Our distribution cabinets feed datacentre racks, and each new rack circuit is still wired in by an electrician beside live neighbours. We want a factory-tested plug-in power distribution module: one protected, monitored circuit from the cabinet's busbars to an IEC 60309 outlet on a cable.

1. Volume and price: 20,000 a year, at no more than €95 each, with tools written off over two years.
2. Rating: 400 V three-phase, 32 A a line, continuous, in 40 °C air without a fan.
3. Outlet: IEC 60309-2, 32 A, 3P+N+E, 6 h (four 6 mm pins and an 8 mm earth pin on a 30.3 mm circle), IP44. It retains the plug and closes itself when unplugged. It must reach 2.8 m from the cabinet.
4. Space, all but the cable and outlet: 220 mm wide, 76 mm high, 190 mm deep.
5. Busbars: five edges, 3 mm thick, 18 mm apart, running through the slot's height. From the left they are L1, L2, L3, N, earth. L1 lies 17.5 mm right of the tip of the slot's left lip, and all end 143 mm behind that lip's rear face. Earth makes first and breaks last, by 2 mm or more.
6. Frame: the lip is 2 mm thick. Guide grooves on the left take 2.4 mm rails; the upper groove is undercut to the left for a 2 mm lip on its rail. A 4 mm keying blade stands 120 mm right of the lip's tip and ends 96 mm behind its rear face. A five-pole 5 V signal socket lies 89 mm right of L1. The cable leaves at the right rear corner, 35° off straight back.
7. Exchange: one person, no tools, neighbours live. Release takes at most 15 N, seating or freeing at most 40 N. A 50 N pull on a jammed module breaks nothing.
8. The busbar contacts never make or break load, going in or coming out.
9. No live part can be touched with a 12 mm finger.
10. Each line's current and the switch state are reported to the cabinet, with status shown on the front.
11. The cable bears a 100 N pull at both ends.
12. Mass without the cable: at most 1.3 kg.

---

## What the slot and the hand demand

The cabinet fixes the left lip, the busbars, the key and the cable's corner. I am free in between. Three load cases matter:

- **Contact friction.** I aim for about 28 N on each face of each busbar, an estimate still to be tested. Ten faces at a friction of 0.3 give 10 × 28 × 0.3 = 84 N, twice what the hand may need.
- **A jammed module.** Somebody pulls 50 N at the front.
- **The cable.** It is pulled with 100 N, at the case and at the outlet.

## Choices that shape the module

| Question | Taken | Rejected | Reason |
|---|---|---|---|
| Breaker's position | On its side, poles stacked: 54 mm high | Upright | Its 81 mm length exceeds the 76 mm slot |
| Freeing the contacts | Door as a lever | Straight pull on a handle | 84 N against the 40 N allowed |
| Case | Moulded, 2.2 mm wall | 1 mm sheet steel | About 0.09 m² of steel weighs 0.71 kg against 0.23 kg, so the total would reach 1.5 kg |
| Earth's lead | Same contact, set further out | A longer earth contact | It would need a second press tool, against the price aim |

The case is 194 × 132 × 61 mm. A standard three-pole rail breaker sits behind the front, with the current transformer in line with its terminals, so the cores run straight through. The monitoring board lies at the right. The rear right wall slants by 35°, and the cable's grommet stays within the case's rectangle.

## A door that is also the lever

The door turns on a 5 mm steel pin at the left. Beyond the pin, a heel stands in front of the cabinet's lip and four claws stand behind it.

The heel ends 11.5 mm from the hinge axis. At 90° it stands 11.5 mm behind the axis, while the lip's front face began 4.5 mm in front of it. The module is therefore prised out by 16 mm. The earth contact, the last to leave, needs about 8.6 mm, as its flared tips touch the busbar's edge to the end. On shutting, the claws catch the lip at about 53° and draw the module in by 11 mm.

The hand pulls about 177 mm from the axis, so 84 N at the claws becomes 84 × 12.5 / 177 = 6 N. Spreading the contacts comes on top.

If the module jams, a 50 N pull puts 50 × 177 / 11.5 = 770 N on the heel. Its weakest section is about 34 × 3.5 mm, 3.5 mm from the load: 2,700 / 69 = 39 MPa. PC-ABS yields near 50 MPa. If the door is pushed shut on a jam, the claws share 50 × 177 / 12.5 = 709 N and see about 20 MPa.

A red button at the door's free end holds it. The hook overlaps the door's catches by 2 mm and travels 3.5 mm, so it clears them by 1.5 mm. Its spring has a rate of 70,000 × 0.6⁴ / (8 × 5.4³ × 7) = 1.03 N/mm. It is squeezed by 5 mm at rest and 8.5 mm when pressed: 5 to 9 N. A torsion spring then sets the door ajar; the hand does the rest.

## Off before it moves

A lug in the door's window lies 0.3 mm behind the breaker's handle while that is on. When the door is pulled, the lug draws the handle towards off. The heel has 3 mm to take up before it touches the lip, about 14° of door swing, so the handle moves first. The lug carries the handle through only the first part of its 76° throw. The breaker's own spring must finish it.

## Ten equal leaves in a glass-filled block

Each contact is two bronze leaves, spot welded back to back, with a 1.6 mm gap. A 3 mm busbar spreads each leaf by 0.7 mm. The tail is 13 × 1.2 mm, so one leaf alone would carry 32 / 15.6 = 2.1 A/mm².

A carrier and a retainer shut the contacts in. Both are glass-filled polyamide, which keeps its shape hotter than the PC-ABS case does. Neutral stands 0.5 mm ahead of the phases and earth 3 mm. With neutral at 1.5 mm, earth would lead it by only 1.5 mm, 0.5 mm short of the brief.

## An outlet that seals and shuts itself

Slit brass sleeves, each backed by a spring ring, grip the pins. The earth sleeve's mouth is 3 mm ahead of the others. An insert walls the sleeves off from each other.

The lid's spring gives 193,000 × 1.5⁴ / (64 × 11 × 14) × 1.75 rad = 173 N mm when shut. That small moment rules out solid rubber, so the lid carries soft sponge, squeezed from 3 to 2.2 mm. A hook on the lid drops behind the plug's lug.

At the cable end, a nut closes a toothed collet on the sheath. The seal goes from 3.7 to 3 mm thick on an 18 mm cable, a 19% squeeze. In the case, a clamp bar squeezes the same cable to 15.5 mm.

## Materials and processes at 20,000 a year

| Pieces | Material | Process | What it asks of the shape |
|---|---|---|---|
| Base, cover, door | PC-ABS V0 | Injection moulding | Even walls, draft; side openings as notches leaning 3° |
| Carrier, retainer, clamp, outlet insert | PA6-GF30 V0 | Injection moulding | Thin, cored walls with rounded corners |
| Button; outlet housing, lid, grip, nut | PA6 V0 | Injection moulding | Threads 0.8 mm deep that strip off their cores, which saves unscrewing tools |
| Light pipe | Clear PC V0 | Injection moulding | Polished 45° mirrors |
| Contact leaves | Phosphor bronze, silvered | Progressive die | Bend radius of two thicknesses |
| Sleeves | Brass C360, nickelled | Turned, slit, tapped | Stock bar, round bores |
| Grommet, seal | EPDM rubber | Pressed | Openings for mandrel or pins |
| Gaskets | EPDM sponge | Die cut | Flat |
| Hinge pins | Steel at the door, stainless at the lid | Cold headed, knurled | Chamfered ends |
| Springs, spring rings | Stainless | Coiled or formed wire | Preload |

Bought parts are the breaker with its auxiliary contact, the transformer, the signal plug, the 3.2 m cable with 6 mm² cores, the screws and the markers. The FR4 board will be etched and assembled to our layout, which is still to be drawn.

## Building it as one harness

1. Put light pipe and board in the base.
2. Pass the cores through the retainer, weld them to the contacts, load the carrier and weld the retainer on.
3. Wire breaker and transformer on the bench, where the terminal screws can be reached. Lay the harness in and clamp the cable.
4. Add button, spring and cover, then door spring, door and pin, with the breaker off.
5. Slide nut and grip onto the cable. Hang the sleeves in the insert, lower the housing over them and wire the terminals. Screw on grip and nut, then fit the lid.
6. Test earth continuity, phase order, insulation and current reading.

## Against the brief

| Need | Verdict |
|---|---|
| 1 Price | Not costed. A bought connector would save the outlet's tools; that comparison is open |
| 2 Rating | Missed with the breaker drawn: such breakers are commonly rated at 30 °C and carry less when hotter. Ours must be one rated for 32 A at the heat inside the case, which has to be measured at full load; it may cost more. Loss in the case is estimated at 14 W, mostly in the breaker; the cover has 46 vent holes |
| 3 Outlet | Reach met: 3.2 m of cable against 2.8 m. Pin pattern met: sleeves for 6 and 8 mm pins on a 30.3 mm circle. IP44, pin grip, plug retention and the lid's closing to be tested |
| 4 Space | Met with the door shut: 200 × 69 × 171 mm over door, rails and shrouds, within 220 × 76 × 190 mm |
| 5 Earth first | Met: earth leads neutral by 3 − 0.5 = 2.5 mm and the phases by 3 mm; the contacts' 0.3 mm of play leaves 2.2 mm against 2 mm |
| 6 Frame | Met: the rails are 2.4 mm, the upper one with a 2 mm lip; the 4 mm key has a 5.5 mm slot, the signal plug lies 89 mm from L1, the cable has its 35° wall |
| 7 Exchange | To be tested. The release's spring takes 5 to 9 N and friction adds to it; seating force and jam load are open too |
| 8 No load switching | Coming out: to be tested. Going in: missed |
| 9 Finger | To be tested. Vents are 4 mm, busbar slots 6 mm at the mouth |
| 10 Monitoring | Not shown: transformer, light pipe and the auxiliary contact's leads are drawn, but the board's circuit and three LEDs aren't in the model yet. They must be designed, then accuracy tested |
| 11 Cable pull | To be tested at both ends |
| 12 Mass | Met: 1.05 kg, of which 0.37 kg is bought electrical parts, against 1.3 kg |

The door won't latch on a breaker that is on, but the contacts have met by then. The module must be fitted with its breaker off. That can't be left to memory: a sprung bolt must lock the handle at off until the door is shut, at the price of two more parts and some room beside the breaker. Its place, its spring and the door's push on it have to be worked out, so that it lets the handle reach off as the door opens and only then locks it.

Weak spots that stay open:

- The open door's heel stands in the lip's path on insertion. The lip has to turn the door towards shut; if it jams in trials, the heel's end needs a ramp.
- The lid's gasket takes about 153 of the spring's 173 N mm, a thin margin before hinge friction and the lid's weight. Both must be worked out, and the spring strengthened if they use it up.
- Grommet, clamp and gland are sized for an 18 mm cable. A thinner one is sealed less, so the cable's smallest diameter must be agreed with its supplier and the seal and clamp sized for it.

## It can still meet the busbars switched on

The model that follows has neither the handle's bolt nor the breaker for a warm case. Both hold up release: the first protects whoever plugs the module in, the second its 32 A.

design.py (build123d, millimetres) builds the pieces and their assembly, and ends with product, the parts list, where each made piece names the folder of its shop programs. Its other words: bodies: what moves as one, the first standing still; joins: how the copies of a body hold; joints: a tree, each at 0 in the pose drawn; after: joints that move first; holds_by: the pair that keeps a setting, or hand, or load; stops: copies that meet at the end of a range; springs: their two ends; cables: drawn only; order: each copy with the way it comes from, and how far; show: about six seconds of the product at work; stands: false if it is held, hung or bolted down; mounted: what a wall, door or bench holds; part_of: the larger machine; in_place: wound, tied or threaded where it sits; yearly: how many are made in a year; spec: the ratings, loads, sizes and flows of such a product; lead: screwed in along its way; aside: pushed off its place meanwhile; tools: tool points with their payload. Part 1 of 2:

FILE: design.py
"""Plug-in power distribution module: 3 poles, 5 wires, 32 A, with an IEC 60309 outlet on its cable."""
from functools import cache
from math import acos, atan2, cos, degrees, radians, sin, tan

from build123d import *


DRAFT, PLAY = 0.6, 0.2
CORNER, THIN_CORNER, ROOT = 1.1, 0.75, 0.6  # radii of the mouldings' inside corners: between walls, between thin walls, at a rib's root
SHUT_OFF = 3  # the lean of notches and slots at which a mould's halves shut on each other
SUBTRACT = Mode.SUBTRACT

# Case. Its z runs from the parting between base and cover, which lies MID above the floor.
MID, HALF, WALL, EDGE = 33, 30.5, 2.2, 0.7
CEILING = HALF - WALL
LEFT, RIGHT, FRONT, REAR = -14, 180, 7, 139
SLANT, SLANT_FROM, SLANT_TO = 35, 93, 124  # the cable's wall: its angle, y at the right wall, x at its far end
KEY_SLOT, KEY_SLOT_Y = (102.5, 108), 104.5  # takes the host's keying blade, maker's own size
STEP_X, STEP_Y = -10, (123, 129)
RIB, FENCE = 1.5, 7
TONGUE, TONGUE_HIGH = 1, 1.5
RAIL_Y, RAIL_WEB, RAIL_HIGH, RAIL_LIP = (9, 96), 2.4, 5.5, 2  # runs in the host's guide slot, maker's own size
LABEL_X, LABEL_Y, LABEL_DEEP = (-2, 87), (51, 128), 0.3
VENT, VENT_PITCH, VENT_AT, VENT_ROWS = 4, 6.2, (141.5, 40), (9, 9, 9, 8, 6, 5)
TIE_WIDE, TIE_DEEP, TIE_HIGH = 11, 3, 10
CASE_SCREWS, WELL = [(8, 93), (123, 112), (154, 25.5)], 6.6
SCREW, PILOT, CLEAR, POST = 2.9, 2.45, 3.2, 6.4  # ST2.9 thread-forming screws
SCREW_LONG, SCREW_SHORT = 13, 9.5

# Door
DOOR_LONG, DOOR_DEEP, DOOR_FACE, DOOR_RIM, CROWN, DOOR_CUT = 182.5, 18, 2.5, 2, 4, 4.5
WINDOW_X, WINDOW_HALF = (37.5, 84.5), 27.3
NOTCH_X, NOTCH_BOW, NOTCH_HALF = 172.3, 1, 17.2
SCOOP_FROM, SCOOP_DEEP = 117, 1
LAMP_X, LAMP_Z, LAMP_SLOT = (141.5, 148.5, 155.5), -24, (5, 2.6)
HINGE, HINGE_PIN, PIN_HEAD = (-5, 13), 5, (7, 1.5)
HEEL_X, HEEL_Y, HEEL_HALF = -16.5, (2, 5.5), 17  # the heel lies before the 2 mm lip of the host's slot, and in its path with the door open; maker's own size
CLAW_X, CLAW_Y, JAW_END = -17.5, (10.5, 14.5, 21), -12  # the claws lie behind that lip: y of face, tip and root
LUG_END, LUG_THICK, LUG_Z, HINGE_BOSS = 5, 4, (-14.5, -7, 7, 14.5), 10
HINGE_BAY, RIB_BAY = (15, 27), (34.5, 15)  # x and y of the walls behind the door's lugs, and behind their ribs
KNURL, KNURL_TIGHT, HINGE_KNURL = 0.2, 0.05, (4.2, 8)  # the lid pin's end is upset by KNURL, the door pin's tip is reduced; both are knurled
DOOR_END, DOOR_WEBS, DOOR_RIB_Z = 3.5, (14, 25, 36), (-22, 22)
DOOR_COIL, DOOR_PRELOAD = (0.8, 3.2, 0.85, 9), 25  # wire, radius, pitch, turns; degrees left when the door is open
GUARD_X, GUARD_Y, GUARD_Z = (61, 68), 1.5, 23.5  # lies behind the breaker's handle while that is on
DOOR_OPEN = 90
CATCH_X, CATCH_Y, CATCH_HIGH = (165.5, 170), (3.8, 6.6), 3.5

# Release button
BUTTON_X, BUTTON_FRONT, BUTTON_TRAVEL, BUTTON_DISH = 177.3, -3.3, 3.5, 3.6
NECK_X, NECK_HALF, HOOK_X, HOOK_THICK = (156, 174), 1.2, (162, 167.5), 3
SPRING_X, SPRING_Y, STEM = (137, 152), 14.5, 4
SPRING_OUTER, SPRING_WIRE, SPRING_COILS, SPRING_FREE = 6, 0.6, 7, 20

# Breaker: DIN 43880 size, 3 poles of 18, nose 45, seat for a 35 mm rail
POLE, NOSE, BREAKER_LONG = 18, 45, 81
BREAKER_X = sum(WINDOW_X) / 2
BREAKER_FACE = 5
SHOULDER, RAIL_SEAT, BREAKER_BACK, TERMINAL_Y = 21, 65, 71, 52
TOGGLE, TOGGLE_R, TOGGLE_LONG, TOGGLE_WIDE, TOGGLE_ON, THROW = (53, 10), 5.5, 17, 8, 45, 76
AUX_Y = 30  # the leads of its auxiliary contact

# Busbar contacts, two leaves each, for the host's 3 mm blades, maker's own size
FORKS = [(3 + POLE * i, lead) for i, lead in enumerate((0, 0, 0, 0.5, 3))]  # x, and how far each leads: L1, L2, L3, neutral, earth
STRIP, FORK_WIDE, FORK_BEND, FORK_GAP, FORK_SLIT = 1.2, 15, 2.4, 1.6, (1.2, 2)  # slit: its width, and its root from the knee
FORK_OUT, FORK_LEAN, FORK_FLARE, FORK_KNEE, FORK_TIP = 25, 6, 35, 4.5, 3
FORK_LAP, TAIL_WIDE, TAIL_LONG = 10, 13, 9  # the leaves are spot welded on lap and tail, and either alone bears 32 A; the core is welded along the tail
POCKET, SHROUD_WALL, FIN_HALF, BLADE_SLOT, BLADE_FLOOR = (11.6, 15.8), 1.5, 12.5, 4, 18
FLANGE_X, FLANGE_HALF, FLANGE_PEGS = (-6, 84), 14.5, [(12, 11.5), (66, -11.5)]
TUNNEL, TUNNEL_AT, TUNNEL_LONG = (7.4, 13.8), 1.3, 23  # room for tail and core in the retainer
FORK_Y = REAR - 2 * WALL - 2 * PLAY
SIGNAL_X, SIGNAL_WIDE, SIGNAL_HIGH, SIGNAL_LONG = 92, 9, 16, 24

# Monitoring
BOARD_X, BOARD_Y, BOARD_Z, BOARD_THICK = (123, 175), (11, 48), -20.5, 1.6
BOARD_SCREWS = [(x, y) for x in (128, 169) for y in (17, 43)]
CT_X, CT_SIZE, CT_HOLE = 113, (12, 20, 56), 7
HOST_HEADER, CT_HEADER, AUX_HEADER, LED_Y = (155, 44), (127, 30), (140, 44), 13
PIPE_WIDE, PIPE_HIGH, PIPE_TIP = 4.4, 2.4, 1.6

# Cable: 5 x 6 mm2, 3.2 m
CABLE = 18
CORE, SQUEEZED = 4.8, 17  # a core, and the sheath in the gland's seal
BOOT, BOOT_LONG = 30, 21
BOOT_NECK = 25
CLAMP_IN, CLAMP_SPAN, CLAMP_WIDE, CLAMP_THICK, CLAMP_BITE = 12, 32, 7, 3, 1.25
CLAMP_TIES = (170, 23), (-20, 21.5)  # angle and length of the ribs from the clamp's posts to the side walls
MARKER_AT, MARKER_LONG, MARKER_THICK = 80, 15, 0.3

# Outlet: IEC 60309-2, 32 A, 3P+N+E, 6 h. Its z runs from the mouth to the cable, +x to the lid's hinge.
BORE, BOSS, PIN_CIRCLE, PIN, EARTH_PIN, KEYWAY, KEYWAY_AT = 64.6, 52.9, 30.3, 6, 8, 7, 32.6
HOUSING, HOUSING_LONG, BEAD, BOSS_FACE, SKIN = 70, 49, 0.5, 2, 2.3
GAP_DEEP = HOUSING_LONG - 2.5
GRIP_THREAD, GRIP_THREAD_LONG, NUT_THREAD, NUT_THREAD_LONG = 64, 10, 45, 10.5
PITCH, TURNS, THREAD_DEEP, THREAD_CREST, THREAD_PLAY = 2.5, 2, 0.8, 0.7, 0.2  # moulded 60 degree threads
SLEEVE_FRONT = {PIN: 18, EARTH_PIN: 15}  # earth makes first
SLEEVE_WALL, SLEEVE_BOTTOM, SLEEVE_END, SLIT, SLIT_LONG = 1.2, 45.5, 70, 1, 27
LAND, LAND_TIGHT, RELIEF = 4, 0.3, 0.1  # the mouth is smaller than its pin, the bore behind it larger
COLLAR, COLLAR_LONG, TERMINAL, TERMINAL_FLAT, WIRE_HOLE, WIRE_OFFSET, WIRE_DEEP, WIRE_ENTRY = 13, 3, 11, 4.5, 4.5, 2, 13, 5.2
SET_SCREW, SET_SCREW_LONG, SET_SCREW_Z, CONDUCTOR = 4, 6, (61, 66.5), 2.7  # CONDUCTOR: the strands' height under the screw
RING_WIRE, RING_ARC, RING_FROM, GROOVE_WIDE, GROOVE_DEEP = {PIN: 0.7, EARTH_PIN: 1}, 320, 5, 1.2, 0.2
INSERT, INSERT_THICK, INSERT_POST, GATE_FLAT = 58, 2.5, 21, 1  # a flat on its rim leaves room for the gate's vestige
LID, LID_UNDER, LID_TAB, LID_TAB_HALF = 72, -2.2, 48, 13
LID_TAIL = 11
LID_RIBS, LID_RIB_HIGH = [5.2 * i for i in range(-3, 4)], 7
SPONGE = 3  # sheet of both gaskets
PLUG_LUG = 60.5  # from the mouth to the back of a seated plug's lug, IEC 60309-2
GASKET_OUTER, GASKET_INNER = (34, 5.2), (30.4, 2.2)  # radius of the ring, and of its bump round the keyway
PIVOT, LID_PIN, LID_PIN_LONG, KNUCKLE_R, KNUCKLE_Y, KNUCKLE_FOOT = (43, 9), 6, 34, 5.5, (11.5, 14.3), 38
LID_POSE, LID_OPEN = 67, 110
LID_COIL, LID_PRELOAD = (1.5, 5.5, 1.55, 14), 100  # wire, radius, pitch, turns; degrees left when the lid is shut
LOCK_Z, LOCK_BOSS_X, LOCK_BOSS = 53, 23, 6  # the screw that keeps the grip from turning
GRIP_GASKET = (64, 57.6)
GRIP_COLLAR, GRIP_COLLAR_END, GRIP_END = 69, 63, 121
GRIP_SHAPE = [(30.8, 65), (30.2, 76), (28.6, 86), (25.6, 96), (23.4, 106), (23.7, 113), (26, 119)]  # radius, z
GRIP_RIBS = [73 + 3.6 * i for i in range(8)]
NUT_FROM, NUT_END = 123, 166
NUT_SHAPE = [(25.6, NUT_FROM), (25.4, 129), (25, 135), (23.3, 145), (19.8, 155), (16.2, 162), (13, NUT_END)]
NUT_INSIDE = [(NUT_THREAD / 2 + THREAD_PLAY, 135), (21, 144), (17.6, 154), (14.6, 159), (11, 163.5)]
SEAL, SEAL_Z, SEAL_TIGHT = 24, (139, 156), 0.4
COLLET_WALL, COLLET_FINGERS, COLLET_FROM, COLLET_BITE, COLLET_SLOT = 1.6, 8, 145, 0.6, 1.8  # the slot's width at its root
OUTLET_AT, OUTLET_YAW, OUTLET_DIP, OUTLET_ROLL = (-166, -42.5, 44.2), 4, 3.3, 17.5

# Places worked out from the sizes
SLANT_END = (SLANT_TO, SLANT_FROM + (RIGHT - SLANT_TO) * tan(radians(SLANT)))
EXIT = Location(((RIGHT + SLANT_TO) / 2, (SLANT_FROM + SLANT_END[1]) / 2, 0), (0, 0, -SLANT))  # +y leads out along the cable
CLAMP_SCREWS = [tuple((EXIT * Pos(s * CLAMP_SPAN / 2, -CLAMP_IN)).position)[:2] for s in (-1, 1)]
CONTACTS = [(EARTH_PIN if i == 0 else PIN, Rot(Z=180 + 72 * i) * Pos(PIN_CIRCLE / 2, 0)) for i in range(5)]  # earth at the keyway; then L1, L2, L3, N, clockwise on the face
SPIGOT_END = GRIP_END + NUT_THREAD_LONG
HEEL_STOP = sum(HINGE) - HEEL_X  # the end of the left wall, which the open door's heel meets
GRIP_FROM = HOUSING_LONG + PLAY  # the grip is screwed on until the lock screw's holes meet
GRIP_SHOULDER = HOUSING_LONG + GRIP_THREAD_LONG + SPONGE * 2 / 3
COLLAR_END = HOUSING_LONG - PLAY  # each sleeve floats, to find its pin


def block(x, y, z, pull="z", draft=DRAFT, mode=Mode.ADD, at=Location()):
    """A rib, pad or pocket over three spans; it narrows by the draft from the first end of the pull's span to the second."""
    plane, u, v, w = {"x": (Plane.YZ, y, z, x), "y": (Plane.ZX, z, x, y), "z": (Plane.XY, x, y, z)}[pull]
    with BuildSketch(Plane(at * plane.location * Pos(sum(u) / 2, sum(v) / 2, w[0]) * Rot(X=180 * (w[1] < w[0])))) as foot:
        Rectangle(abs(u[1] - u[0]), abs(v[1] - v[0]))
    return extrude(foot.sketch, abs(w[1] - w[0]), taper=draft, mode=mode)


def peg(at, d, z, draft=DRAFT, mode=Mode.ADD):
    """A round post or hole, d across at z[0], that narrows toward z[1]."""
    with BuildSketch(Plane((*at, z[0]), x_dir=(1, 0, 0), z_dir=(0, 0, z[1] - z[0]))) as foot:
        Circle(d / 2)
    return extrude(foot.sketch, abs(z[1] - z[0]), taper=draft, mode=mode)


def turned(points, mode=Mode.ADD):
    """A profile of (radius, z) revolved about z; a list within it is a smooth curve."""
    runs = [p if isinstance(p, list) else [p] for p in points]
    with BuildSketch(Plane.XZ) as profile:
        with BuildLine():
            for run, following in zip(runs, runs[1:] + runs[:1]):
                if len(run) > 1:
                    Spline(run)
                Line(run[-1], following[0])
        make_face()
    return revolve(profile.sketch, Axis.Z, mode=mode)


def blend(radius, select=Select.ALL):
    """Rounds the sharp inside corners of the part as it stands, or those where its last feature meets it."""
    chosen, normals, corners = set(edges(select)), {}, []
    for side in faces():
        for rim in filter(chosen.__contains__, side.edges()):
            normal = side.normal_at(rim @ 0.5)
            if normals.setdefault(rim, normal).cross(normal).dot(rim % 0.5) > 0.3:
                corners.append(rim)
    fillet(corners, radius)


def about(middle, size):
    return middle - size / 2, middle + size / 2


def lean(high, angle=DRAFT):
    return high * tan(radians(angle))


def coil(sizes, first, last):
    """A torsion spring about z, from the tips of its legs: wire, radius, pitch, both tips, and the angles where the coil starts and ends."""
    wire, r, pitch, turns = sizes
    start, end = (degrees(atan2(tip.Y, tip.X) + way * acos(r / tip.length)) for tip, way in ((first, 1), (last, -1)))
    end += 360 * turns
    return wire, r, pitch, first, last + Vector(0, 0, (end - start) / 360 * pitch), start, end


def torsion_spring(wire, r, pitch, first, last, start, end):
    with BuildPart() as spring:
        peg((0, 0), 2 * r + wire, (-wire / 2, last.Z + wire / 2), 0)
        Hole(r - wire / 2)
        for tip, angle in ((first, start), (last, end)):
            leg = Vector(r * cos(radians(angle)), r * sin(radians(angle)), tip.Z) - tip
            with BuildSketch(Plane(tip, z_dir=leg)):
                Circle(wire / 2 - 0.01)
            extrude(amount=leg.length)
    return spring.part


# ---- Case: both halves are drawn above the parting, and the base is mirrored ----
def case_plan(inset=0):
    with BuildSketch() as plan:
        Polygon((LEFT, FRONT), (RIGHT, FRONT), (RIGHT, SLANT_FROM), SLANT_END, (SLANT_TO, REAR), (KEY_SLOT[1] + 2, REAR),
                (KEY_SLOT[1], REAR - 7), (KEY_SLOT[1], KEY_SLOT_Y), (KEY_SLOT[0], KEY_SLOT_Y), (KEY_SLOT[0], REAR),
                (STEP_X, REAR), (STEP_X, STEP_Y[1]), (LEFT, STEP_Y[0]), align=None)
        if inset:
            offset(amount=-inset, kind=Kind.INTERSECTION)
    return plan.sketch


def notch(x, y, high, **more):
    """A notch in the case's rim, over two spans at its floor; it widens toward the rim by the shut-off angle."""
    grow = lean(high + TONGUE_HIGH, SHUT_OFF)
    block(*((low - grow, top + grow) for low, top in (x, y)), (-TONGUE_HIGH, high), draft=SHUT_OFF, **more)


@cache
def case_openings():
    """Notches in the rim, for hinge, claws, breaker, button, shrouds, signal plug and cable."""
    front, rear = (FRONT - 1, FRONT + WALL + 1.5), (REAR - WALL - 1.5, REAR + 1)
    with BuildPart() as cut:
        with Locations(EXIT):
            Cylinder(BOOT_NECK / 2, 7, rotation=(90, 0, 0))
            Box(BOOT_NECK, 7, TONGUE_HIGH, align=(Align.CENTER, Align.CENTER, Align.MAX))
        notch(about(0, BOOT), (-BOOT, PLAY), BOOT / 2, at=EXIT, mode=Mode.INTERSECT)
        notch((LEFT - 1, HINGE_BAY[0] - 3), (front[0], HEEL_STOP), HEEL_HALF + PLAY)
        notch((LEFT - 1, RIB_BAY[0] - 1.4), (front[0], RIB_BAY[1] - 1.2), HEEL_HALF + PLAY)
        notch(about(BREAKER_X, NOSE + 2 * PLAY), front, 1.5 * POLE + 2 * PLAY)
        block((NECK_X[0] - BUTTON_TRAVEL, NECK_X[1]), front, (-TONGUE_HIGH, NECK_HALF + PLAY), draft=0)
        for x, _ in FORKS:
            notch(about(x, POCKET[0] + 2 * SHROUD_WALL + PLAY), rear, FIN_HALF + 0.4)
        notch(about(SIGNAL_X, SIGNAL_WIDE + 1), rear, SIGNAL_HIGH / 2 + 0.5)
    return cut.part


def vents(rows):
    with BuildSketch(Plane.XY.offset(CEILING)) as field:
        with Locations([(VENT_AT[0] + i * VENT_PITCH, VENT_AT[1] + j * VENT_PITCH) for i, n in enumerate(rows) for j in range(n)]):
            Circle(VENT / 2)
    return extrude(field.sketch, WALL, mode=SUBTRACT)


@cache
def case_half():
    """What base and cover share. All inside it is"""
    root = CEILING + 0.5
    with BuildPart() as half:
        extrude(case_plan(), HALF, taper=DRAFT)
        chamfer(faces().sort_by(Axis.Z)[-1].edges(), EDGE)
        extrude(case_plan(WALL), CEILING, taper=DRAFT, mode=SUBTRACT)
        blend(CORNER)
        with BuildPart():  # fences that trap the breaker, and hold the transformer in line with its terminals
            for grow, z, mode in ((RIB + 0.3, (root, root - FENCE), Mode.ADD), (0.3, (root - FENCE, root), SUBTRACT)):
                block(about(BREAKER_X, BREAKER_LONG + 2 * grow), (SHOULDER - grow, BREAKER_BACK + grow), z, mode=mode)
                block(about(CT_X, CT_SIZE[0] + 2 * grow), about(TERMINAL_Y, CT_SIZE[1] + 2 * grow), z, mode=mode)
            block(about(BREAKER_X, NOSE + 0.6), (FRONT, SHOULDER), (root - FENCE, root), mode=SUBTRACT)
        with BuildPart():  # hinge bay and rib bay
            for start, (x, y) in ((LEFT, HINGE_BAY), (HINGE_BAY[0], RIB_BAY)):
                block((start + 1, x + WALL), (y - 0.4, y + WALL), (root, 0))
                block((x - 0.4, x + WALL), (FRONT + 1, y + WALL), (root, 0))
            blend(CORNER)
        blend(ROOT)
        with BuildPart():  # seat of the button's spring
            block((SPRING_X[0] - RIB - 0.3, SPRING_X[0] + lean(root)), (FRONT + 1, SPRING_Y + 5), (root, 0))
            with Locations((SPRING_X[0], SPRING_Y)):
                Cylinder(STEM / 2 + PLAY, 6, rotation=(0, 90, 0), mode=SUBTRACT)
        blend(ROOT, Select.NEW)
        with BuildPart():  # ribs with a lead-in hold retainer and carrier to the rear wall
            back = FORK_Y - WALL - PLAY
            for x in [x + TUNNEL_AT + POLE / 2 for x, _ in FORKS[:-1]]:
                block(about(x, RIB + 0.2), (back - 9, REAR - 1), (root, 0))
                block(about(x, 4), (back, REAR), (0, FLANGE_HALF + PLAY), mode=SUBTRACT)
                block(about(x, 8), (back - 1.5, REAR), (0, 3), draft=30, mode=SUBTRACT)
        blend(ROOT, Select.NEW)
        with BuildPart():  # hinge boss
            peg(HINGE, HINGE_BOSS, (root, HEEL_HALF + PLAY))
            block(about(HINGE[0], WALL + 0.4), (HINGE[1], HINGE_BAY[1] + 1), (root, HEEL_HALF + PLAY))
            block((LEFT + 1, HINGE[0]), about(HINGE[1], WALL), (root, HEEL_HALF + PLAY))
            blend(CORNER)
        for x in about(BREAKER_X, 60):  # pads on the breaker
            block(about(x, RIB), (SHOULDER - 1, BREAKER_BACK + 1), (root, 1.5 * POLE + 0.1))
    return half.part


def cover_recesses():
    """The wells of the screws and the door's pin, and the notch for a cable tie."""
    with BuildPart() as cut:
        for at in CASE_SCREWS:
            peg(at, WELL + 0.6, (HALF, WALL))
            peg(at, CLEAR, (0, WALL), 0)
        peg(HINGE, PIN_HEAD[0] + 0.5, (HALF, CEILING))
        block(about(0, TIE_WIDE), (-TIE_DEEP, 1), (HALF, HALF - TIE_HIGH), at=EXIT)
    return cut.part

def make_cover():
    edge = LEFT + lean(HALF - 1)
    with BuildPart() as cover:
        add(case_half())
        extrude(case_plan(WALL - TONGUE - 0.15) - case_plan(WALL + 0.5), TONGUE_HIGH + PLAY, mode=SUBTRACT)
        block((edge, edge + RAIL_WEB), RAIL_Y, (HALF - 1, HALF + RAIL_HIGH))
        fillet(edges(Select.NEW).sort_by(Axis.X)[-1], ROOT)
        block((edge - RAIL_LIP, edge + 1), (RAIL_Y[0] + 0.1, RAIL_Y[1] - 0.1), (HALF + RAIL_HIGH - RAIL_LIP, HALF + RAIL_HIGH), draft=0)
        block(LABEL_X, LABEL_Y, (HALF, HALF - LABEL_DEEP), draft=0, mode=SUBTRACT)
        vents(VENT_ROWS)
        block(about(0, TIE_WIDE + 2 * WALL), (-TIE_DEEP - WALL, -1), (CEILING + 0.5, HALF - TIE_HIGH - WALL), at=EXIT)
        for at in CASE_SCREWS:
            peg(at, WELL + 4, (CEILING + 0.5, 0))
            blend(ROOT, Select.NEW)
        add(cover_recesses(), mode=SUBTRACT)
        peg(HINGE, HINGE_PIN + PLAY, (0, HALF), 0, SUBTRACT)
        add(case_openings(), mode=SUBTRACT)
    return cover.part


def pipe_holes(out=0):
    with BuildPart() as holes:
        for x in LAMP_X:
            block(about(x, PIPE_WIDE + 2 * PLAY), (FRONT - out, FRONT + WALL + 0.5), about(LAMP_Z, PIPE_HIGH + PLAY), "y", 0)
    return holes.part


def post_cores():
    """Each tall post is hollowed from below"""
    with BuildPart() as cut:
        for at in CASE_SCREWS + CLAMP_SCREWS:
            peg(at, 3.8, (-HALF, -SCREW_LONG - 0.5))
    return cut.part

def make_base():
    root, edge = CEILING + 0.5, LEFT + lean(HALF - 1)
    with BuildPart() as base:
        add(case_half())
        with BuildPart():  # the cable's saddle and the screw posts
            block(about(0, CLAMP_SPAN), about(-CLAMP_IN, WALL), (root, 0), at=EXIT)
            with BuildPart():  # gussets take the cable's pull to wall and floor
                for x in about(0, BOOT + WALL + 0.8):
                    block(about(x, WALL + 0.4), (-CLAMP_IN - 16, -1), (root, 0), at=EXIT)
                with BuildSketch(Plane(EXIT * Plane.YZ.location)):
                    Polygon((0, root), (-CLAMP_IN - 16, root), (-CLAMP_IN, 0), (0, 0), align=None)
                extrude(amount=BOOT, both=True, mode=Mode.INTERSECT)
            for at, (angle, long) in zip(CLAMP_SCREWS, CLAMP_TIES):
                block((0, long), about(0, WALL), (root, 0), at=Pos(at) * Rot(Z=angle))
            for at in CASE_SCREWS + CLAMP_SCREWS:
                peg(at, POST + 0.6, (root, 0))
            blend(THIN_CORNER)
        blend(ROOT, Select.NEW)
        with Locations(EXIT * Pos(0, -CLAMP_IN, -CLAMP_BITE)):
            Cylinder(CABLE / 2, 5, rotation=(90, 0, 0), mode=SUBTRACT)
        extrude(case_plan(WALL - TONGUE) - case_plan(WALL), -TONGUE_HIGH)
        vents([min(n, 5) for n in VENT_ROWS])  # air inlet
        add(case_openings(), mode=SUBTRACT)
        mirror(about=Plane.XY, mode=Mode.REPLACE)
        block((edge, edge + RAIL_WEB), (RAIL_Y[0], STEP_Y[0] - 1), (1 - HALF, -MID))  # second guide rail
        for at in CASE_SCREWS + CLAMP_SCREWS:
            peg(at, PILOT, (0, -SCREW_LONG + 1), mode=SUBTRACT)
        for at in BOARD_SCREWS:
            peg(at, POST, (-root, BOARD_Z))
            peg(at, PILOT, (BOARD_Z, BOARD_Z - SCREW_SHORT + 1), mode=SUBTRACT)
        add(post_cores(), mode=SUBTRACT)
        peg(HINGE, HINGE_PIN + PLAY, (0, HINGE_KNURL[1] - CEILING), 0, SUBTRACT)
        peg(HINGE, HINGE_KNURL[0] - KNURL_TIGHT, (0, -HALF), 0, SUBTRACT)
        add(pipe_holes(), mode=SUBTRACT)
    return base.part


# ---- Door and latch ----
def crowned(inset, half, x):
    """The door's section, inset behind its face and 2 x half high at the back, run along x."""
    with BuildPart() as body:
        with BuildSketch(Plane.YZ.offset(x[0])):
            radius = (MID**2 + CROWN**2) / (2 * CROWN)
            with Locations((radius - CROWN, 0)):
                Circle(radius - inset)
            tip = half - lean(DOOR_DEEP + CROWN + 1)
            Polygon((-CROWN - 1, -tip), (DOOR_DEEP, -half), (DOOR_DEEP, half), (-CROWN - 1, tip), align=None, mode=Mode.INTERSECT)
        extrude(amount=x[1] - x[0])
    return body.part


def door_window():
    """A lug in its frame interlocks door and breaker."""
    with BuildPart() as cut:
        block(WINDOW_X, (-CROWN - 1, BREAKER_FACE), about(0, 2 * WINDOW_HALF + PLAY), "y")
        block(GUARD_X, (BREAKER_FACE, GUARD_Y), (GUARD_Z, MID), "y", mode=SUBTRACT)
    return cut.part


def door_jaw():
    """The gap between heel and claws, which takes the host's lip."""
    with BuildPart() as cut:
        with BuildSketch():
            with Locations((JAW_END, HEEL_Y[1])):
                SlotOverall(12, CLAW_Y[0] - HEEL_Y[1], align=(Align.MAX, Align.MIN))
        extrude(amount=HEEL_HALF + 1, both=True)
    return cut.part


def door_notch():
    with BuildPart() as cut:
        with BuildSketch(Plane.XZ.offset(-DOOR_DEEP)):
            with BuildLine():
                corners = [(NOTCH_X + NOTCH_BOW, NOTCH_HALF), (DOOR_LONG + 2, NOTCH_HALF), (DOOR_LONG + 2, -NOTCH_HALF), (NOTCH_X + NOTCH_BOW, -NOTCH_HALF)]
                Polyline(corners)
                ThreePointArc(corners[-1], (NOTCH_X, 0), corners[0])
            make_face()
        extrude(amount=DOOR_DEEP + CROWN, taper=DRAFT)
    return cut.part


def make_door():
    back, tall, frame, skin = FRONT - 2 * PLAY, (-MID - 1, MID + 1), WINDOW_X[0] - 1.7, -CROWN / 2
    with BuildPart() as door:
        add(crowned(0, MID, (0, DOOR_LONG)))
        with BuildPart(mode=SUBTRACT):
            block((DOOR_END, DOOR_LONG - DOOR_RIM), (DOOR_DEEP, -CROWN), tall, "y")
            block((-1, LUG_END), (DOOR_DEEP, back), tall, "y")
            add(crowned(DOOR_FACE, MID - DOOR_RIM, (0, DOOR_LONG)), mode=Mode.INTERSECT)
        blend(DOOR_RIM / 2)
        for side in (-1, 1):  # the rims are cut back to swing past the guide rail
            with BuildSketch(Plane.XY.offset(side * HEEL_HALF)):
                Polygon((0, 0), (DOOR_CUT, DOOR_DEEP), (0, DOOR_DEEP), align=None)
            extrude(amount=side * MID, mode=SUBTRACT)
        with BuildPart():  # behind the face
            for x in DOOR_WEBS:  # tie the ribs to the rims
                block(about(x, RIB), (-CROWN, back), about(0, 2 * MID - DOOR_RIM), "y")
            for z in DOOR_RIB_Z:
                block((DOOR_END - 1, frame), (-CROWN, back), about(z, RIB), "y")
            block((frame, WINDOW_X[1] + 1.7), (-CROWN, BREAKER_FACE - 0.4), about(0, 2 * WINDOW_HALF + 3.6), "y")
            block((CATCH_X[0] - 2, DOOR_LONG - 1), (-CROWN, FRONT), about(0, 2 * (NOTCH_HALF + DOOR_RIM)), "y")
            block((CATCH_X[0] - 3, DOOR_LONG), (DOOR_DEEP, -CROWN), about(0, 2 * NOTCH_HALF), "y", mode=SUBTRACT)
            add(crowned(1, MID, (0, DOOR_LONG)), mode=Mode.INTERSECT)
        blend(ROOT, Select.NEW)
        block((0, DOOR_LONG), (DOOR_DEEP, -CROWN - 1), tall, "y", mode=Mode.INTERSECT)
        block((HEEL_X, DOOR_RIM), HEEL_Y[::-1], about(0, 2 * HEEL_HALF), "y")  # on opening, the heel prises the module out
        # four hinge lugs end in claws, which draw the module home and lock it there, and run on as thin ribs
        knee = (LUG_END, HINGE[1] + 4)
        lug = [(HEEL_X + 1, HEEL_Y[0] + 1), (1, HEEL_Y[0] + 1), (1, skin), (LUG_END + 1, skin), knee,
               (HINGE[0] + 3, CLAW_Y[2]), (HINGE[0] - 5, CLAW_Y[2]), (CLAW_X, CLAW_Y[1]), (CLAW_X, CLAW_Y[0] - 1)]
        rib = [(1, skin), (frame, skin), (frame, back), (RIB_BAY[0] - 2, back), knee, (1, knee[1])]
        for outline, thick in ((lug, LUG_THICK), (rib, RIB + 0.1)):
            with BuildPart():
                with BuildSketch():
                    Polygon(*outline, align=None)
                extrude(amount=HEEL_HALF, both=True)
                with BuildPart(mode=Mode.INTERSECT):
                    for z in LUG_Z:
                        block((CLAW_X - 1, frame + 1), (skin, CLAW_Y[2]), about(z, thick), "y")
        add(door_jaw(), mode=SUBTRACT)
        add(door_window(), mode=SUBTRACT)
        add(door_notch(), mode=SUBTRACT)
        for side in (-1, 1):  # catches, with a lead-in for the button's hook
            with BuildSketch(Plane.XY.offset(side * (NOTCH_HALF + 1))):
                Polygon((CATCH_X[0], CATCH_Y[0]), (CATCH_X[1], CATCH_Y[0]), *[(x, CATCH_Y[1]) for x in (CATCH_X[1], CATCH_X[0] + 1.2)], (CATCH_X[0], CATCH_Y[1] - 1.2), align=None)
            extrude(amount=-side * (CATCH_HIGH + 1))
        with BuildSketch():  # finger scoop
            with BuildLine():
                scoop = ThreePointArc((SCOOP_FROM, -CROWN), (NOTCH_X, SCOOP_DEEP - CROWN), (2 * NOTCH_X - SCOOP_FROM, -CROWN))
                Polyline(scoop @ 1, (NOTCH_X, -CROWN - 2), scoop @ 0)
            make_face()
        extrude(amount=MID, both=True, mode=SUBTRACT)
        with BuildSketch(Plane.XZ):
            with Locations([(x, LAMP_Z) for x in LAMP_X]):
                SlotOverall(*LAMP_SLOT)
        extrude(amount=CROWN, both=True, mode=SUBTRACT)
        peg(HINGE, HINGE_PIN + PLAY, tall, 0, SUBTRACT)
    return door.part


def door_coil():
    """Its legs press on the back wall of the hinge bay and on the door's first web: it throws the freed door open"""
    return coil(DOOR_COIL, Vector(HINGE_BAY[0] - 2, HINGE_BAY[1] - 0.5) - Vector(HINGE), Vector(DOOR_WEBS[0] + 1, FRONT - 0.05) - Vector(HINGE))


def make_door_spring():
    return torsion_spring(*door_coil())


def make_button():
    back, inner, half, hook = FRONT - PLAY, FRONT + WALL + PLAY, NOTCH_HALF - 0.7, CATCH_Y[0] - 0.1
    with BuildPart() as button:
        with BuildSketch():
            with Locations((BUTTON_X, BUTTON_FRONT)):
                Rectangle(DOOR_LONG - BUTTON_X, back - BUTTON_FRONT, align=Align.MIN)
            fillet(vertices().group_by(Axis.X)[0].sort_by(Axis.Y)[0], 3)
            # the hook, whose ramp the door's catches push aside
            Polygon((HOOK_X[0], hook - HOOK_THICK), (HOOK_X[1] - 2, hook - HOOK_THICK), (HOOK_X[1], hook - HOOK_THICK + 2), (HOOK_X[1], hook), (HOOK_X[0], hook), align=None)
        extrude(amount=half, taper=DRAFT)
        # slide plate, neck through the wall, inner flange and spring seat
        block((HOOK_X[0] + 2.5, BUTTON_X + 1), (hook - 0.3, back), (0, NOTCH_HALF - CATCH_HIGH - 0.5))
        block(NECK_X, (back - 1, inner + 1), (0, NECK_HALF), draft=0)
        block((SPRING_X[1], NECK_X[1] + 2), (inner, inner + WALL), (0, 9))
        block((SPRING_X[1], SPRING_X[1] + WALL), (inner + 1, SPRING_Y + 4), (0, 4))
        mirror(about=Plane.XY)
        with Locations((SPRING_X[1] + 1, SPRING_Y)):
            Cylinder(STEM / 2, SPRING_X[1] - SPRING_X[0] + 5, rotation=(0, -90, 0), align=(Align.CENTER, Align.CENTER, Align.MIN))
        block((DOOR_LONG, DOOR_LONG - BUTTON_DISH), (BUTTON_FRONT + 2, back - 2), about(0, 2 * half - 4), "x", 1, SUBTRACT)
    return button.part


def make_button_spring():
    with BuildPart() as spring:
        peg((0, 0), SPRING_OUTER, (0, SPRING_X[1] - SPRING_X[0]), 0)
        Hole(SPRING_OUTER / 2 - SPRING_WIRE)
    return spring.part


def make_light_pipe():
    """Three fingers, each with a 45 degree mirror under its LED; their bar is trapped between the wall and the board's edge"""
    low, high = about(LAMP_Z, PIPE_HIGH)
    with BuildPart() as pipe:
        for x in LAMP_X:
            with BuildSketch(Plane.YZ.offset(x)):
                Polygon((PIPE_TIP, low), (LED_Y - 1, low), (LED_Y + 1, low + 2), (LED_Y + 1, high), (PIPE_TIP, high), align=None)
            extrude(amount=PIPE_WIDE / 2, both=True)
        bar = (LAMP_X[0] - 3.5, LAMP_X[-1] + 3.5), (FRONT + WALL + 0.4, BOARD_Y[0] - PLAY)
        block(*bar, (low, high), draft=0)
        block(*bar, (high, BOARD_Z + BOARD_THICK))
    return pipe.part


# ---- Power path ----
def make_breaker():
    with BuildPart() as breaker:
        block(about(BREAKER_X, BREAKER_LONG), (SHOULDER, BREAKER_BACK), about(0, 3 * POLE), draft=0)
        block(about(BREAKER_X, NOSE), (BREAKER_FACE, SHOULDER), about(0, 3 * POLE), draft=0)
        block(about(BREAKER_X, 35.2), (RAIL_SEAT, BREAKER_BACK), about(0, 3 * POLE), draft=0, mode=SUBTRACT)
        for z in (-POLE, 0, POLE):
            peg(TOGGLE, 2 * TOGGLE_R + 5, about(z, POLE - 2), 0)
            with BuildSketch(Plane.XY.offset(z)):  # the toggle's slot, whose ends stop it
                with Locations(TOGGLE):
                    Circle(TOGGLE_R + 0.1)
                    for k in range(5):
                        Rectangle(4, TOGGLE_LONG, rotation=TOGGLE_ON - k * THROW / 4, align=(Align.CENTER, Align.MAX))
            extrude(amount=TOGGLE_WIDE / 2 + 0.1, both=True, mode=SUBTRACT)
            for side in (-1, 1):  # cage terminals and their screws
                end = BREAKER_X + side * BREAKER_LONG / 2
                block((end, end - side * 10), about(TERMINAL_Y, 7), about(z, 7), draft=0, mode=SUBTRACT)
                with Locations((end - side * 7, SHOULDER, z)):
                    Cylinder(3.5, 8, rotation=(90, 0, 0), mode=SUBTRACT)
        for z in about(0, POLE):
            block(about(BREAKER_X, NOSE), about(BREAKER_FACE, 1), about(z, 0.5), draft=0, mode=SUBTRACT)
    return breaker.part


def make_breaker_handle():
    with BuildPart() as handle:
        for z in (-POLE, 0, POLE):
            peg((0, 0), 2 * TOGGLE_R, about(z, TOGGLE_WIDE), 0)
            block((-2, 2), (-TOGGLE_LONG, 0), about(z, TOGGLE_WIDE), draft=0)
        with BuildSketch():
            with Locations((0, -TOGGLE_LONG)):
                RectangleRounded(5, 5.5, 1.2)
        extrude(amount=1.5 * POLE - 0.5, both=True)
        for z in about(0, POLE):  # seams between the poles
            block((-3, 3), (-TOGGLE_LONG - 3, -TOGGLE_LONG - 1), about(z, 1), draft=0, mode=SUBTRACT)
    return handle.part


def fork_runs():
    """A leaf from its root: each bend, positive outward, and the straight that follows. The leg leans in to leave half of FORK_GAP."""
    r, out, back = FORK_BEND + STRIP / 2, radians(FORK_OUT), radians(FORK_LEAN)
    leg = (2 * r * (cos(back) - cos(out)) + FORK_KNEE * sin(out) - FORK_GAP / 2) / sin(back)
    return (FORK_OUT, FORK_KNEE), (-FORK_OUT - FORK_LEAN, leg), (FORK_LEAN + FORK_FLARE, FORK_TIP)


@cache
def make_fork():
    """One leaf of a busbar contact: two fingers, which the blade spreads by 0.7 at 28 N, a lap with shoulders, and a tail for the core"""
    with BuildPart() as fork:
        with BuildSketch():
            with BuildLine():
                path = Line((STRIP / 2, -FORK_LAP - TAIL_LONG), (STRIP / 2, 0))
                straights = []
                for angle, long in fork_runs():
                    path = JernArc(path @ 1, path % 1, FORK_BEND + STRIP / 2, -angle)
                    straights.append(path := PolarLine(path @ 1, long, direction=path % 1))
            trace(line_width=STRIP)
        extrude(amount=FORK_WIDE / 2, both=True)
        with BuildSketch(Plane.YZ):
            with Locations(((straights[1] @ 0).Y + FORK_SLIT[1], 0)):
                SlotOverall(50, FORK_SLIT[0], align=(Align.MIN, Align.CENTER))
        extrude(amount=POLE, mode=SUBTRACT)
        for side in (-1, 1):
            block((-1, POLE), (-50, -FORK_LAP), (side * TAIL_WIDE / 2, side * FORK_WIDE), draft=0, mode=SUBTRACT)
    return fork.part


def fork_reach(lead):
    return make_fork().bounding_box().max.Y + lead + PLAY


def carrier_pockets():
    with BuildPart() as pockets:
        for x, lead in FORKS:
            block(about(x, POCKET[0]), (0, fork_reach(lead)), about(0, POCKET[1] + 0.2), "y")
    return pockets.part


def blade_slots():
    """Each narrows from its lead-in to its floor."""
    with BuildPart() as slots:
        for x, lead in FORKS:
            tip = fork_reach(lead) + WALL
            block(about(x, BLADE_SLOT + 2 * lean(tip - BLADE_FLOOR, SHUT_OFF)), (tip, BLADE_FLOOR), about(0, 2 * FLANGE_HALF), "y", SHUT_OFF)
            block(about(x, BLADE_SLOT + 2), (tip, tip - 1.1), about(0, 2 * FLANGE_HALF), "y", 45)
    return slots.part


def flange(y):
    """The plate by which carrier and retainer are welded together."""
    block(FLANGE_X, (0, y), about(0, 2 * FLANGE_HALF), "y")


def flange_pegs(d, mode):
    """The pegs or holes that locate one flange on the other."""
    with BuildSketch(Plane.XZ) as pegs:
        with Locations(FLANGE_PEGS):
            Circle(d / 2)
    extrude(pegs.sketch, -WALL, mode=mode)


def make_carrier():
    """A shroud for each contact; fins beside the blade's slot keep a finger off the leaves"""
    with BuildPart() as carrier:
        flange(WALL)
        for x, lead in FORKS:
            tip = fork_reach(lead) + WALL
            block(about(x, POCKET[0] + 2 * SHROUD_WALL), (0, tip), about(0, POCKET[1] + 2 * SHROUD_WALL + 0.2), "y")
            for fin in about(x, BLADE_SLOT + 1.8):
                block(about(fin, 2.7), (0, tip), about(0, 2 * FIN_HALF), "y")
        add(carrier_pockets(), mode=SUBTRACT)
        blend(THIN_CORNER)
        add(blade_slots(), mode=SUBTRACT)
        flange_pegs(3.1, SUBTRACT)
    return carrier.part


def retainer_tunnels():
    with BuildPart() as tunnels:
        for x, _ in FORKS:
            block(about(x + TUNNEL_AT, TUNNEL[0]), (0, -TUNNEL_LONG), about(0, TUNNEL[1]), "y")
    return tunnels.part


def retainer_grooves():
    with BuildPart() as grooves:
        for x, lead in FORKS:
            block(about(x, 2 * STRIP + 0.3), (0, lead - FORK_LAP - 0.1), about(0, POCKET[1] - 0.2), "y")
    return grooves.part


def make_retainer():
    """Grooves centre each contact and take the blade's push on its shoulders; a tunnel covers the weld and supports the core"""
    with BuildPart() as retainer:
        flange(-WALL)
        for x, lead in FORKS:
            block(about(x + TUNNEL_AT, TUNNEL[0] + 2 * SHROUD_WALL), (0, -TUNNEL_LONG), about(0, TUNNEL[1] + 2 * SHROUD_WALL), "y")
            block(about(x, 2 * (STRIP + SHROUD_WALL) + 0.3), (0, lead - FORK_LAP - WALL), about(0, POCKET[1] + 2 * SHROUD_WALL), "y")
        add(retainer_tunnels(), mode=SUBTRACT)
        blend(THIN_CORNER)
        add(retainer_grooves(), mode=SUBTRACT)
        flange_pegs(3, Mode.ADD)
    return retainer.part


def make_signal_plug():
    with BuildPart() as plug:
        block(about(0, SIGNAL_WIDE), (-10, SIGNAL_LONG - 10), about(0, SIGNAL_HIGH), "y", 0)
        for y in (-WALL - 1.3, 1):
            block(about(0, SIGNAL_WIDE + 4), about(y, 1.6), about(0, SIGNAL_HIGH + 4), "y", 0)
        block(about(0, SIGNAL_WIDE - 2), (SIGNAL_LONG - 10, SIGNAL_LONG - 18), about(0, SIGNAL_HIGH - 2), "y", 5, SUBTRACT)
    return plug.part


def board_plan():
    with BuildSketch() as plan:
        with Locations((BOARD_X[0], BOARD_Y[0])):
            Rectangle(BOARD_X[1] - BOARD_X[0], BOARD_Y[1] - BOARD_Y[0], align=Align.MIN)
        with Locations((SPRING_X[0] - RIB / 2, BOARD_Y[0])):  # round the spring's seat
            SlotOverall(22, 4, rotation=90, mode=SUBTRACT)
        with Locations(CASE_SCREWS[-1]):
            Circle(POST / 2 + 1, mode=SUBTRACT)
    return plan.sketch


def make_board():
    with BuildPart() as board:
        extrude(board_plan(), BOARD_THICK)
        for at in BOARD_SCREWS:
            peg(at, CLEAR, (0, BOARD_THICK), 0, SUBTRACT)
    return board.part

def make_transformer():
    """Three ring cores in one moulding, at the breaker's pitch"""
    with BuildPart() as transformer:
        Box(*CT_SIZE)
        with Locations([(0, 0, z) for z in (-POLE, 0, POLE)]):
            Cylinder(CT_HOLE / 2, CT_SIZE[0], rotation=(0, 90, 0), mode=SUBTRACT)
    return transformer.part


def make_boot():
    bore, neck, rim = (CABLE - 0.5) / 2, BOOT_NECK / 2, BOOT / 2
    with BuildPart() as boot:
        turned([(bore, -WALL - 3), (rim, -WALL - 3), (rim, -WALL - PLAY), (neck, -WALL - PLAY), (neck, 0), (rim, 0),
                (rim, BOOT_LONG - 1), (rim - 1, BOOT_LONG), (bore + 2, BOOT_LONG), (bore, BOOT_LONG - 3)])
    return boot.part


def make_clamp():
    """A saddle that two screws draw down on the sheath"""
    with BuildPart() as clamp:
        with BuildSketch():
            SlotCenterToCenter(CLAMP_SPAN, CLAMP_WIDE)
        extrude(amount=CABLE / 2 + CLAMP_THICK, taper=DRAFT)
        with BuildSketch(Plane.XZ):
            Rectangle(2 * CLAMP_SPAN, 2 * CLAMP_THICK)
            with Locations((0, -CLAMP_BITE)):
                Circle(CABLE / 2 + CLAMP_THICK + 0.5)
                Circle(CABLE / 2, mode=SUBTRACT)
        extrude(amount=CLAMP_WIDE, both=True, mode=Mode.INTERSECT)
        for x in about(0, CLAMP_SPAN):
            peg((x, 0), CLEAR, (0, CLAMP_THICK), 0, SUBTRACT)
    return clamp.part


def make_marker(d=CABLE, arc=360):
    with BuildPart() as marker:
        with BuildSketch(Plane.XZ):
            with Locations((d / 2, 0)):
                Rectangle(MARKER_THICK, MARKER_LONG, align=Align.MIN)
        revolve(axis=Axis.Z, revolution_arc=arc)
    return marker.part

# ---- Outlet ----
def keyed(radius, key):
    """A circle with a bump round the keyway."""
    with BuildSketch() as outline:
        Circle(radius)
        SlotCenterPoint((-KEYWAY_AT / 2, 0), (-KEYWAY_AT, 0), 2 * key)
    return outline.sketch


def on_lid(x, z, angle):
    """Where a point of the shut lid, given from the pivot, lies when the lid is open by this angle."""
    a = radians(angle)
    return PIVOT[0] + x * cos(a) - z * sin(a), PIVOT[1] + x * sin(a) + z * cos(a)


def thread(d, mouth, male, turns=TURNS):
    """The ridge of a right-hand thread whose nut begins at z = mouth. Drawn tight: the nut's ridge lies on the front flank of the bolt's."""
    flank, way = tan(radians(30)), 1 if male else -1
    crest = d / 2 if male else d / 2 - THREAD_DEEP + THREAD_PLAY
    root, foot = crest - way * (THREAD_DEEP + 0.45), THREAD_CREST / 2 + (THREAD_DEEP + 0.45) * flank
    z = mouth + 1.2 + male * (THREAD_CREST + (THREAD_DEEP - THREAD_PLAY) * flank + 0.02)
    with BuildPart() as turn:
        with BuildLine():
            Helix(PITCH, PITCH, crest, center=(0, 0, z))
        with BuildSketch(Plane.XZ):
            Polygon((root, z - foot), (crest, z - THREAD_CREST / 2), (crest, z + THREAD_CREST / 2), (root, z + foot), align=None)
        sweep(is_frenet=True)
    for k in range(turns):
        add(Pos(Z=k * PITCH) * Rot(Z=90) * turn.part)


def lock_hole(d, end):
    """The lock screw's way in from the hinge's side to x = end; it stays outside the grip's gasket"""
    with BuildPart() as hole:
        with Locations((end, 0, LOCK_Z)):
            Cylinder(d / 2, HOUSING / 2, rotation=(0, 90, 0), align=(Align.CENTER, Align.CENTER, Align.MIN))
    return hole.part


@cache
def housing_mouth():
    """All that opens to the front: the ring gap for the plug's shroud, the keyway and the five pin entries."""
    with BuildPart() as mouth:
        peg((0, 0), BORE + 2 * lean(GAP_DEEP), (0, GAP_DEEP))
        peg((-KEYWAY_AT, 0), KEYWAY + 2 * lean(GAP_DEEP), (0, GAP_DEEP))
        peg((0, 0), BOSS, (GAP_DEEP, BOSS_FACE), mode=SUBTRACT)
        for pin, place in CONTACTS:
            at, front = tuple(place.position)[:2], SLEEVE_FRONT[pin]
            peg(at, pin + 4.6, (BOSS_FACE, front - 1.5))
            peg(at, pin + 3.5, (front - 1.5, front - 0.5), 52)
            peg(at, pin + 1, (front - 1.5, front), 0)
    return mouth.part


def make_housing():
    r, root, spigot = HOUSING / 2, BOSS_FACE + 1, GRIP_THREAD / 2 - THREAD_DEEP
    stop = [on_lid(x, LID_UNDER - PIVOT[1], LID_OPEN) for x in (LID_TAIL - 3, LID_TAIL)]
    with BuildPart() as housing:
        turned([(0, 0), (r, 0), (r + BEAD, 0.5), (r + BEAD, 3), (r, 4), (r, HOUSING_LONG - 6), (r + BEAD, HOUSING_LONG - 5), (r + BEAD, HOUSING_LONG),
                (spigot, HOUSING_LONG), (spigot, HOUSING_LONG + GRIP_THREAD_LONG), (0, HOUSING_LONG + GRIP_THREAD_LONG)])
        peg((-KEYWAY_AT, 0), KEYWAY + 2 * SKIN, (0, HOUSING_LONG), 0)
        block((-r, -r - 5.5), about(0, 4), (HOUSING_LONG - 8, HOUSING_LONG), "x", 15)
        block(about(0, 4), (1 - r, -r - 3.2), (HOUSING_LONG - 10, HOUSING_LONG), "y", 12)  # an ear to hold it by while the grip is screwed on
        with BuildPart():  # hinge lugs; their backs stop the lid's tail
            with BuildSketch(Plane.XZ):
                Polygon((r - 4, 1), (PIVOT[0], PIVOT[1] - KNUCKLE_R), (PIVOT[0] + KNUCKLE_R, PIVOT[1]), *stop, (r - 4, KNUCKLE_FOOT), align=None)
                with Locations(PIVOT):
                    Circle(KNUCKLE_R)
                    Circle((LID_PIN + PLAY) / 2, mode=SUBTRACT)
            extrude(amount=KNUCKLE_Y[1], both=True)
            block((PIVOT[0] + LID_TAIL, r - 5), about(0, 2 * KNUCKLE_Y[0] + 2 * PLAY), (-1, HOUSING_LONG), "x", mode=SUBTRACT)
        # from the rear: the insert's seat, the hollow of the boss, a tube for each sleeve, and bosses for two screws
        peg((0, 0), INSERT + 0.6, (HOUSING_LONG + GRIP_THREAD_LONG, HOUSING_LONG), mode=SUBTRACT)
        peg((0, 0), BOSS - 4, (HOUSING_LONG, BOSS_FACE + SKIN), mode=SUBTRACT)
        for pin, place in CONTACTS:
            at, front = tuple(place.position)[:2], SLEEVE_FRONT[pin]
            peg(at, pin + 7.2, (root, front + 4))
            peg(at, pin + 2 * SLEEVE_WALL + 4 * PLAY, (front, front + 3), 0, SUBTRACT)  # room for the fingers to spread
            peg(at, pin + 5.8, (front + 4, front + 2.5), 45, SUBTRACT)  # a funnel finds the sleeve
        peg((0, 0), POST, (root, INSERT_POST))
        peg((0, 0), PILOT, (INSERT_POST, BOSS_FACE + SKIN), mode=SUBTRACT)
        block((LOCK_BOSS_X - 0.5, spigot - 0.6), about(0, LOCK_BOSS + 1), (root, LOCK_Z + LOCK_BOSS / 2))
        add(housing_mouth(), mode=SUBTRACT)
        thread(GRIP_THREAD, GRIP_FROM, True)
        add(lock_hole(PILOT, GRIP_COLLAR / 2 - SCREW_SHORT - 0.7), mode=SUBTRACT)
    return housing.part


def sleeve_profile(pin):
    """Radius and z of a sleeve's outside, from its mouth to its terminal's end."""
    r, front = pin / 2 + SLEEVE_WALL, SLEEVE_FRONT[pin]
    return [(r - 0.3, front), (r, front + 0.3), (r, COLLAR_END - COLLAR_LONG), (COLLAR / 2, COLLAR_END - COLLAR_LONG),
            (COLLAR / 2, COLLAR_END), (TERMINAL / 2, COLLAR_END), (TERMINAL / 2, SLEEVE_END - 0.5), (TERMINAL / 2 - 0.5, SLEEVE_END)]


def make_sleeve(pin=PIN):
    """Four fingers that the pin spreads, and a screw terminal whose hole lies off the axis to leave the screws their thread"""
    front, r, point = SLEEVE_FRONT[pin], pin / 2 + SLEEVE_WALL, 1 / tan(radians(59))
    land, bore, hole = (pin - LAND_TIGHT) / 2, (pin + RELIEF) / 2, SLEEVE_END - WIRE_DEEP
    with BuildPart() as sleeve:
        turned([(pin / 2 + 0.4, front), *sleeve_profile(pin), (0, SLEEVE_END), (0, SLEEVE_BOTTOM + land * point), (land, SLEEVE_BOTTOM), (bore, SLEEVE_BOTTOM),
                (bore, front + LAND + 1), (land, front + LAND), (land, front + pin / 2 + 0.4 - land)])
        groove = front + RING_FROM, front + RING_FROM + GROOVE_WIDE
        turned([(r - GROOVE_DEEP, groove[0]), (r + 1, groove[0]), (r + 1, groove[1]), (r - GROOVE_DEEP, groove[1])], SUBTRACT)
        for angle in (0, 90):
            block(about(0, SLIT), about(0, COLLAR), (front, front + SLIT_LONG), draft=0, mode=SUBTRACT, at=Rot(Z=angle))
        block((TERMINAL_FLAT, COLLAR), about(0, COLLAR), (COLLAR_END, SLEEVE_END), draft=0, mode=SUBTRACT)
        peg((-WIRE_OFFSET, 0), WIRE_HOLE, (SLEEVE_END, hole), 0, SUBTRACT)
        with Locations((-WIRE_OFFSET, 0, hole)):
            Cone(0, WIRE_HOLE / 2, WIRE_HOLE / 2 * point, align=(Align.CENTER, Align.CENTER, Align.MAX), mode=SUBTRACT)
        peg((-WIRE_OFFSET, 0), WIRE_ENTRY, (SLEEVE_END, SLEEVE_END - 1), 45, SUBTRACT)
        with Locations([(-WIRE_OFFSET, 0, z) for z in SET_SCREW_Z]):
            Cylinder(SET_SCREW / 2, COLLAR, rotation=(0, 90, 0), align=(Align.CENTER, Align.CENTER, Align.MIN), mode=SUBTRACT)
    return sleeve.part


def make_earth_sleeve():
    return make_sleeve(EARTH_PIN)


def ring_radius(pin):
    return pin / 2 + SLEEVE_WALL - GROOVE_DEEP + RING_WIRE[pin] / 2


def make_ring(pin=PIN):
    """An open spring ring that backs a sleeve's fingers"""
    with BuildPart() as ring:
        with BuildSketch(Plane.XZ):
            with Locations((ring_radius(pin), 0)):
                Circle(RING_WIRE[pin] / 2)
        revolve(axis=Axis.Z, revolution_arc=RING_ARC)
    return ring.part


def make_earth_ring():
    return make_ring(EARTH_PIN)
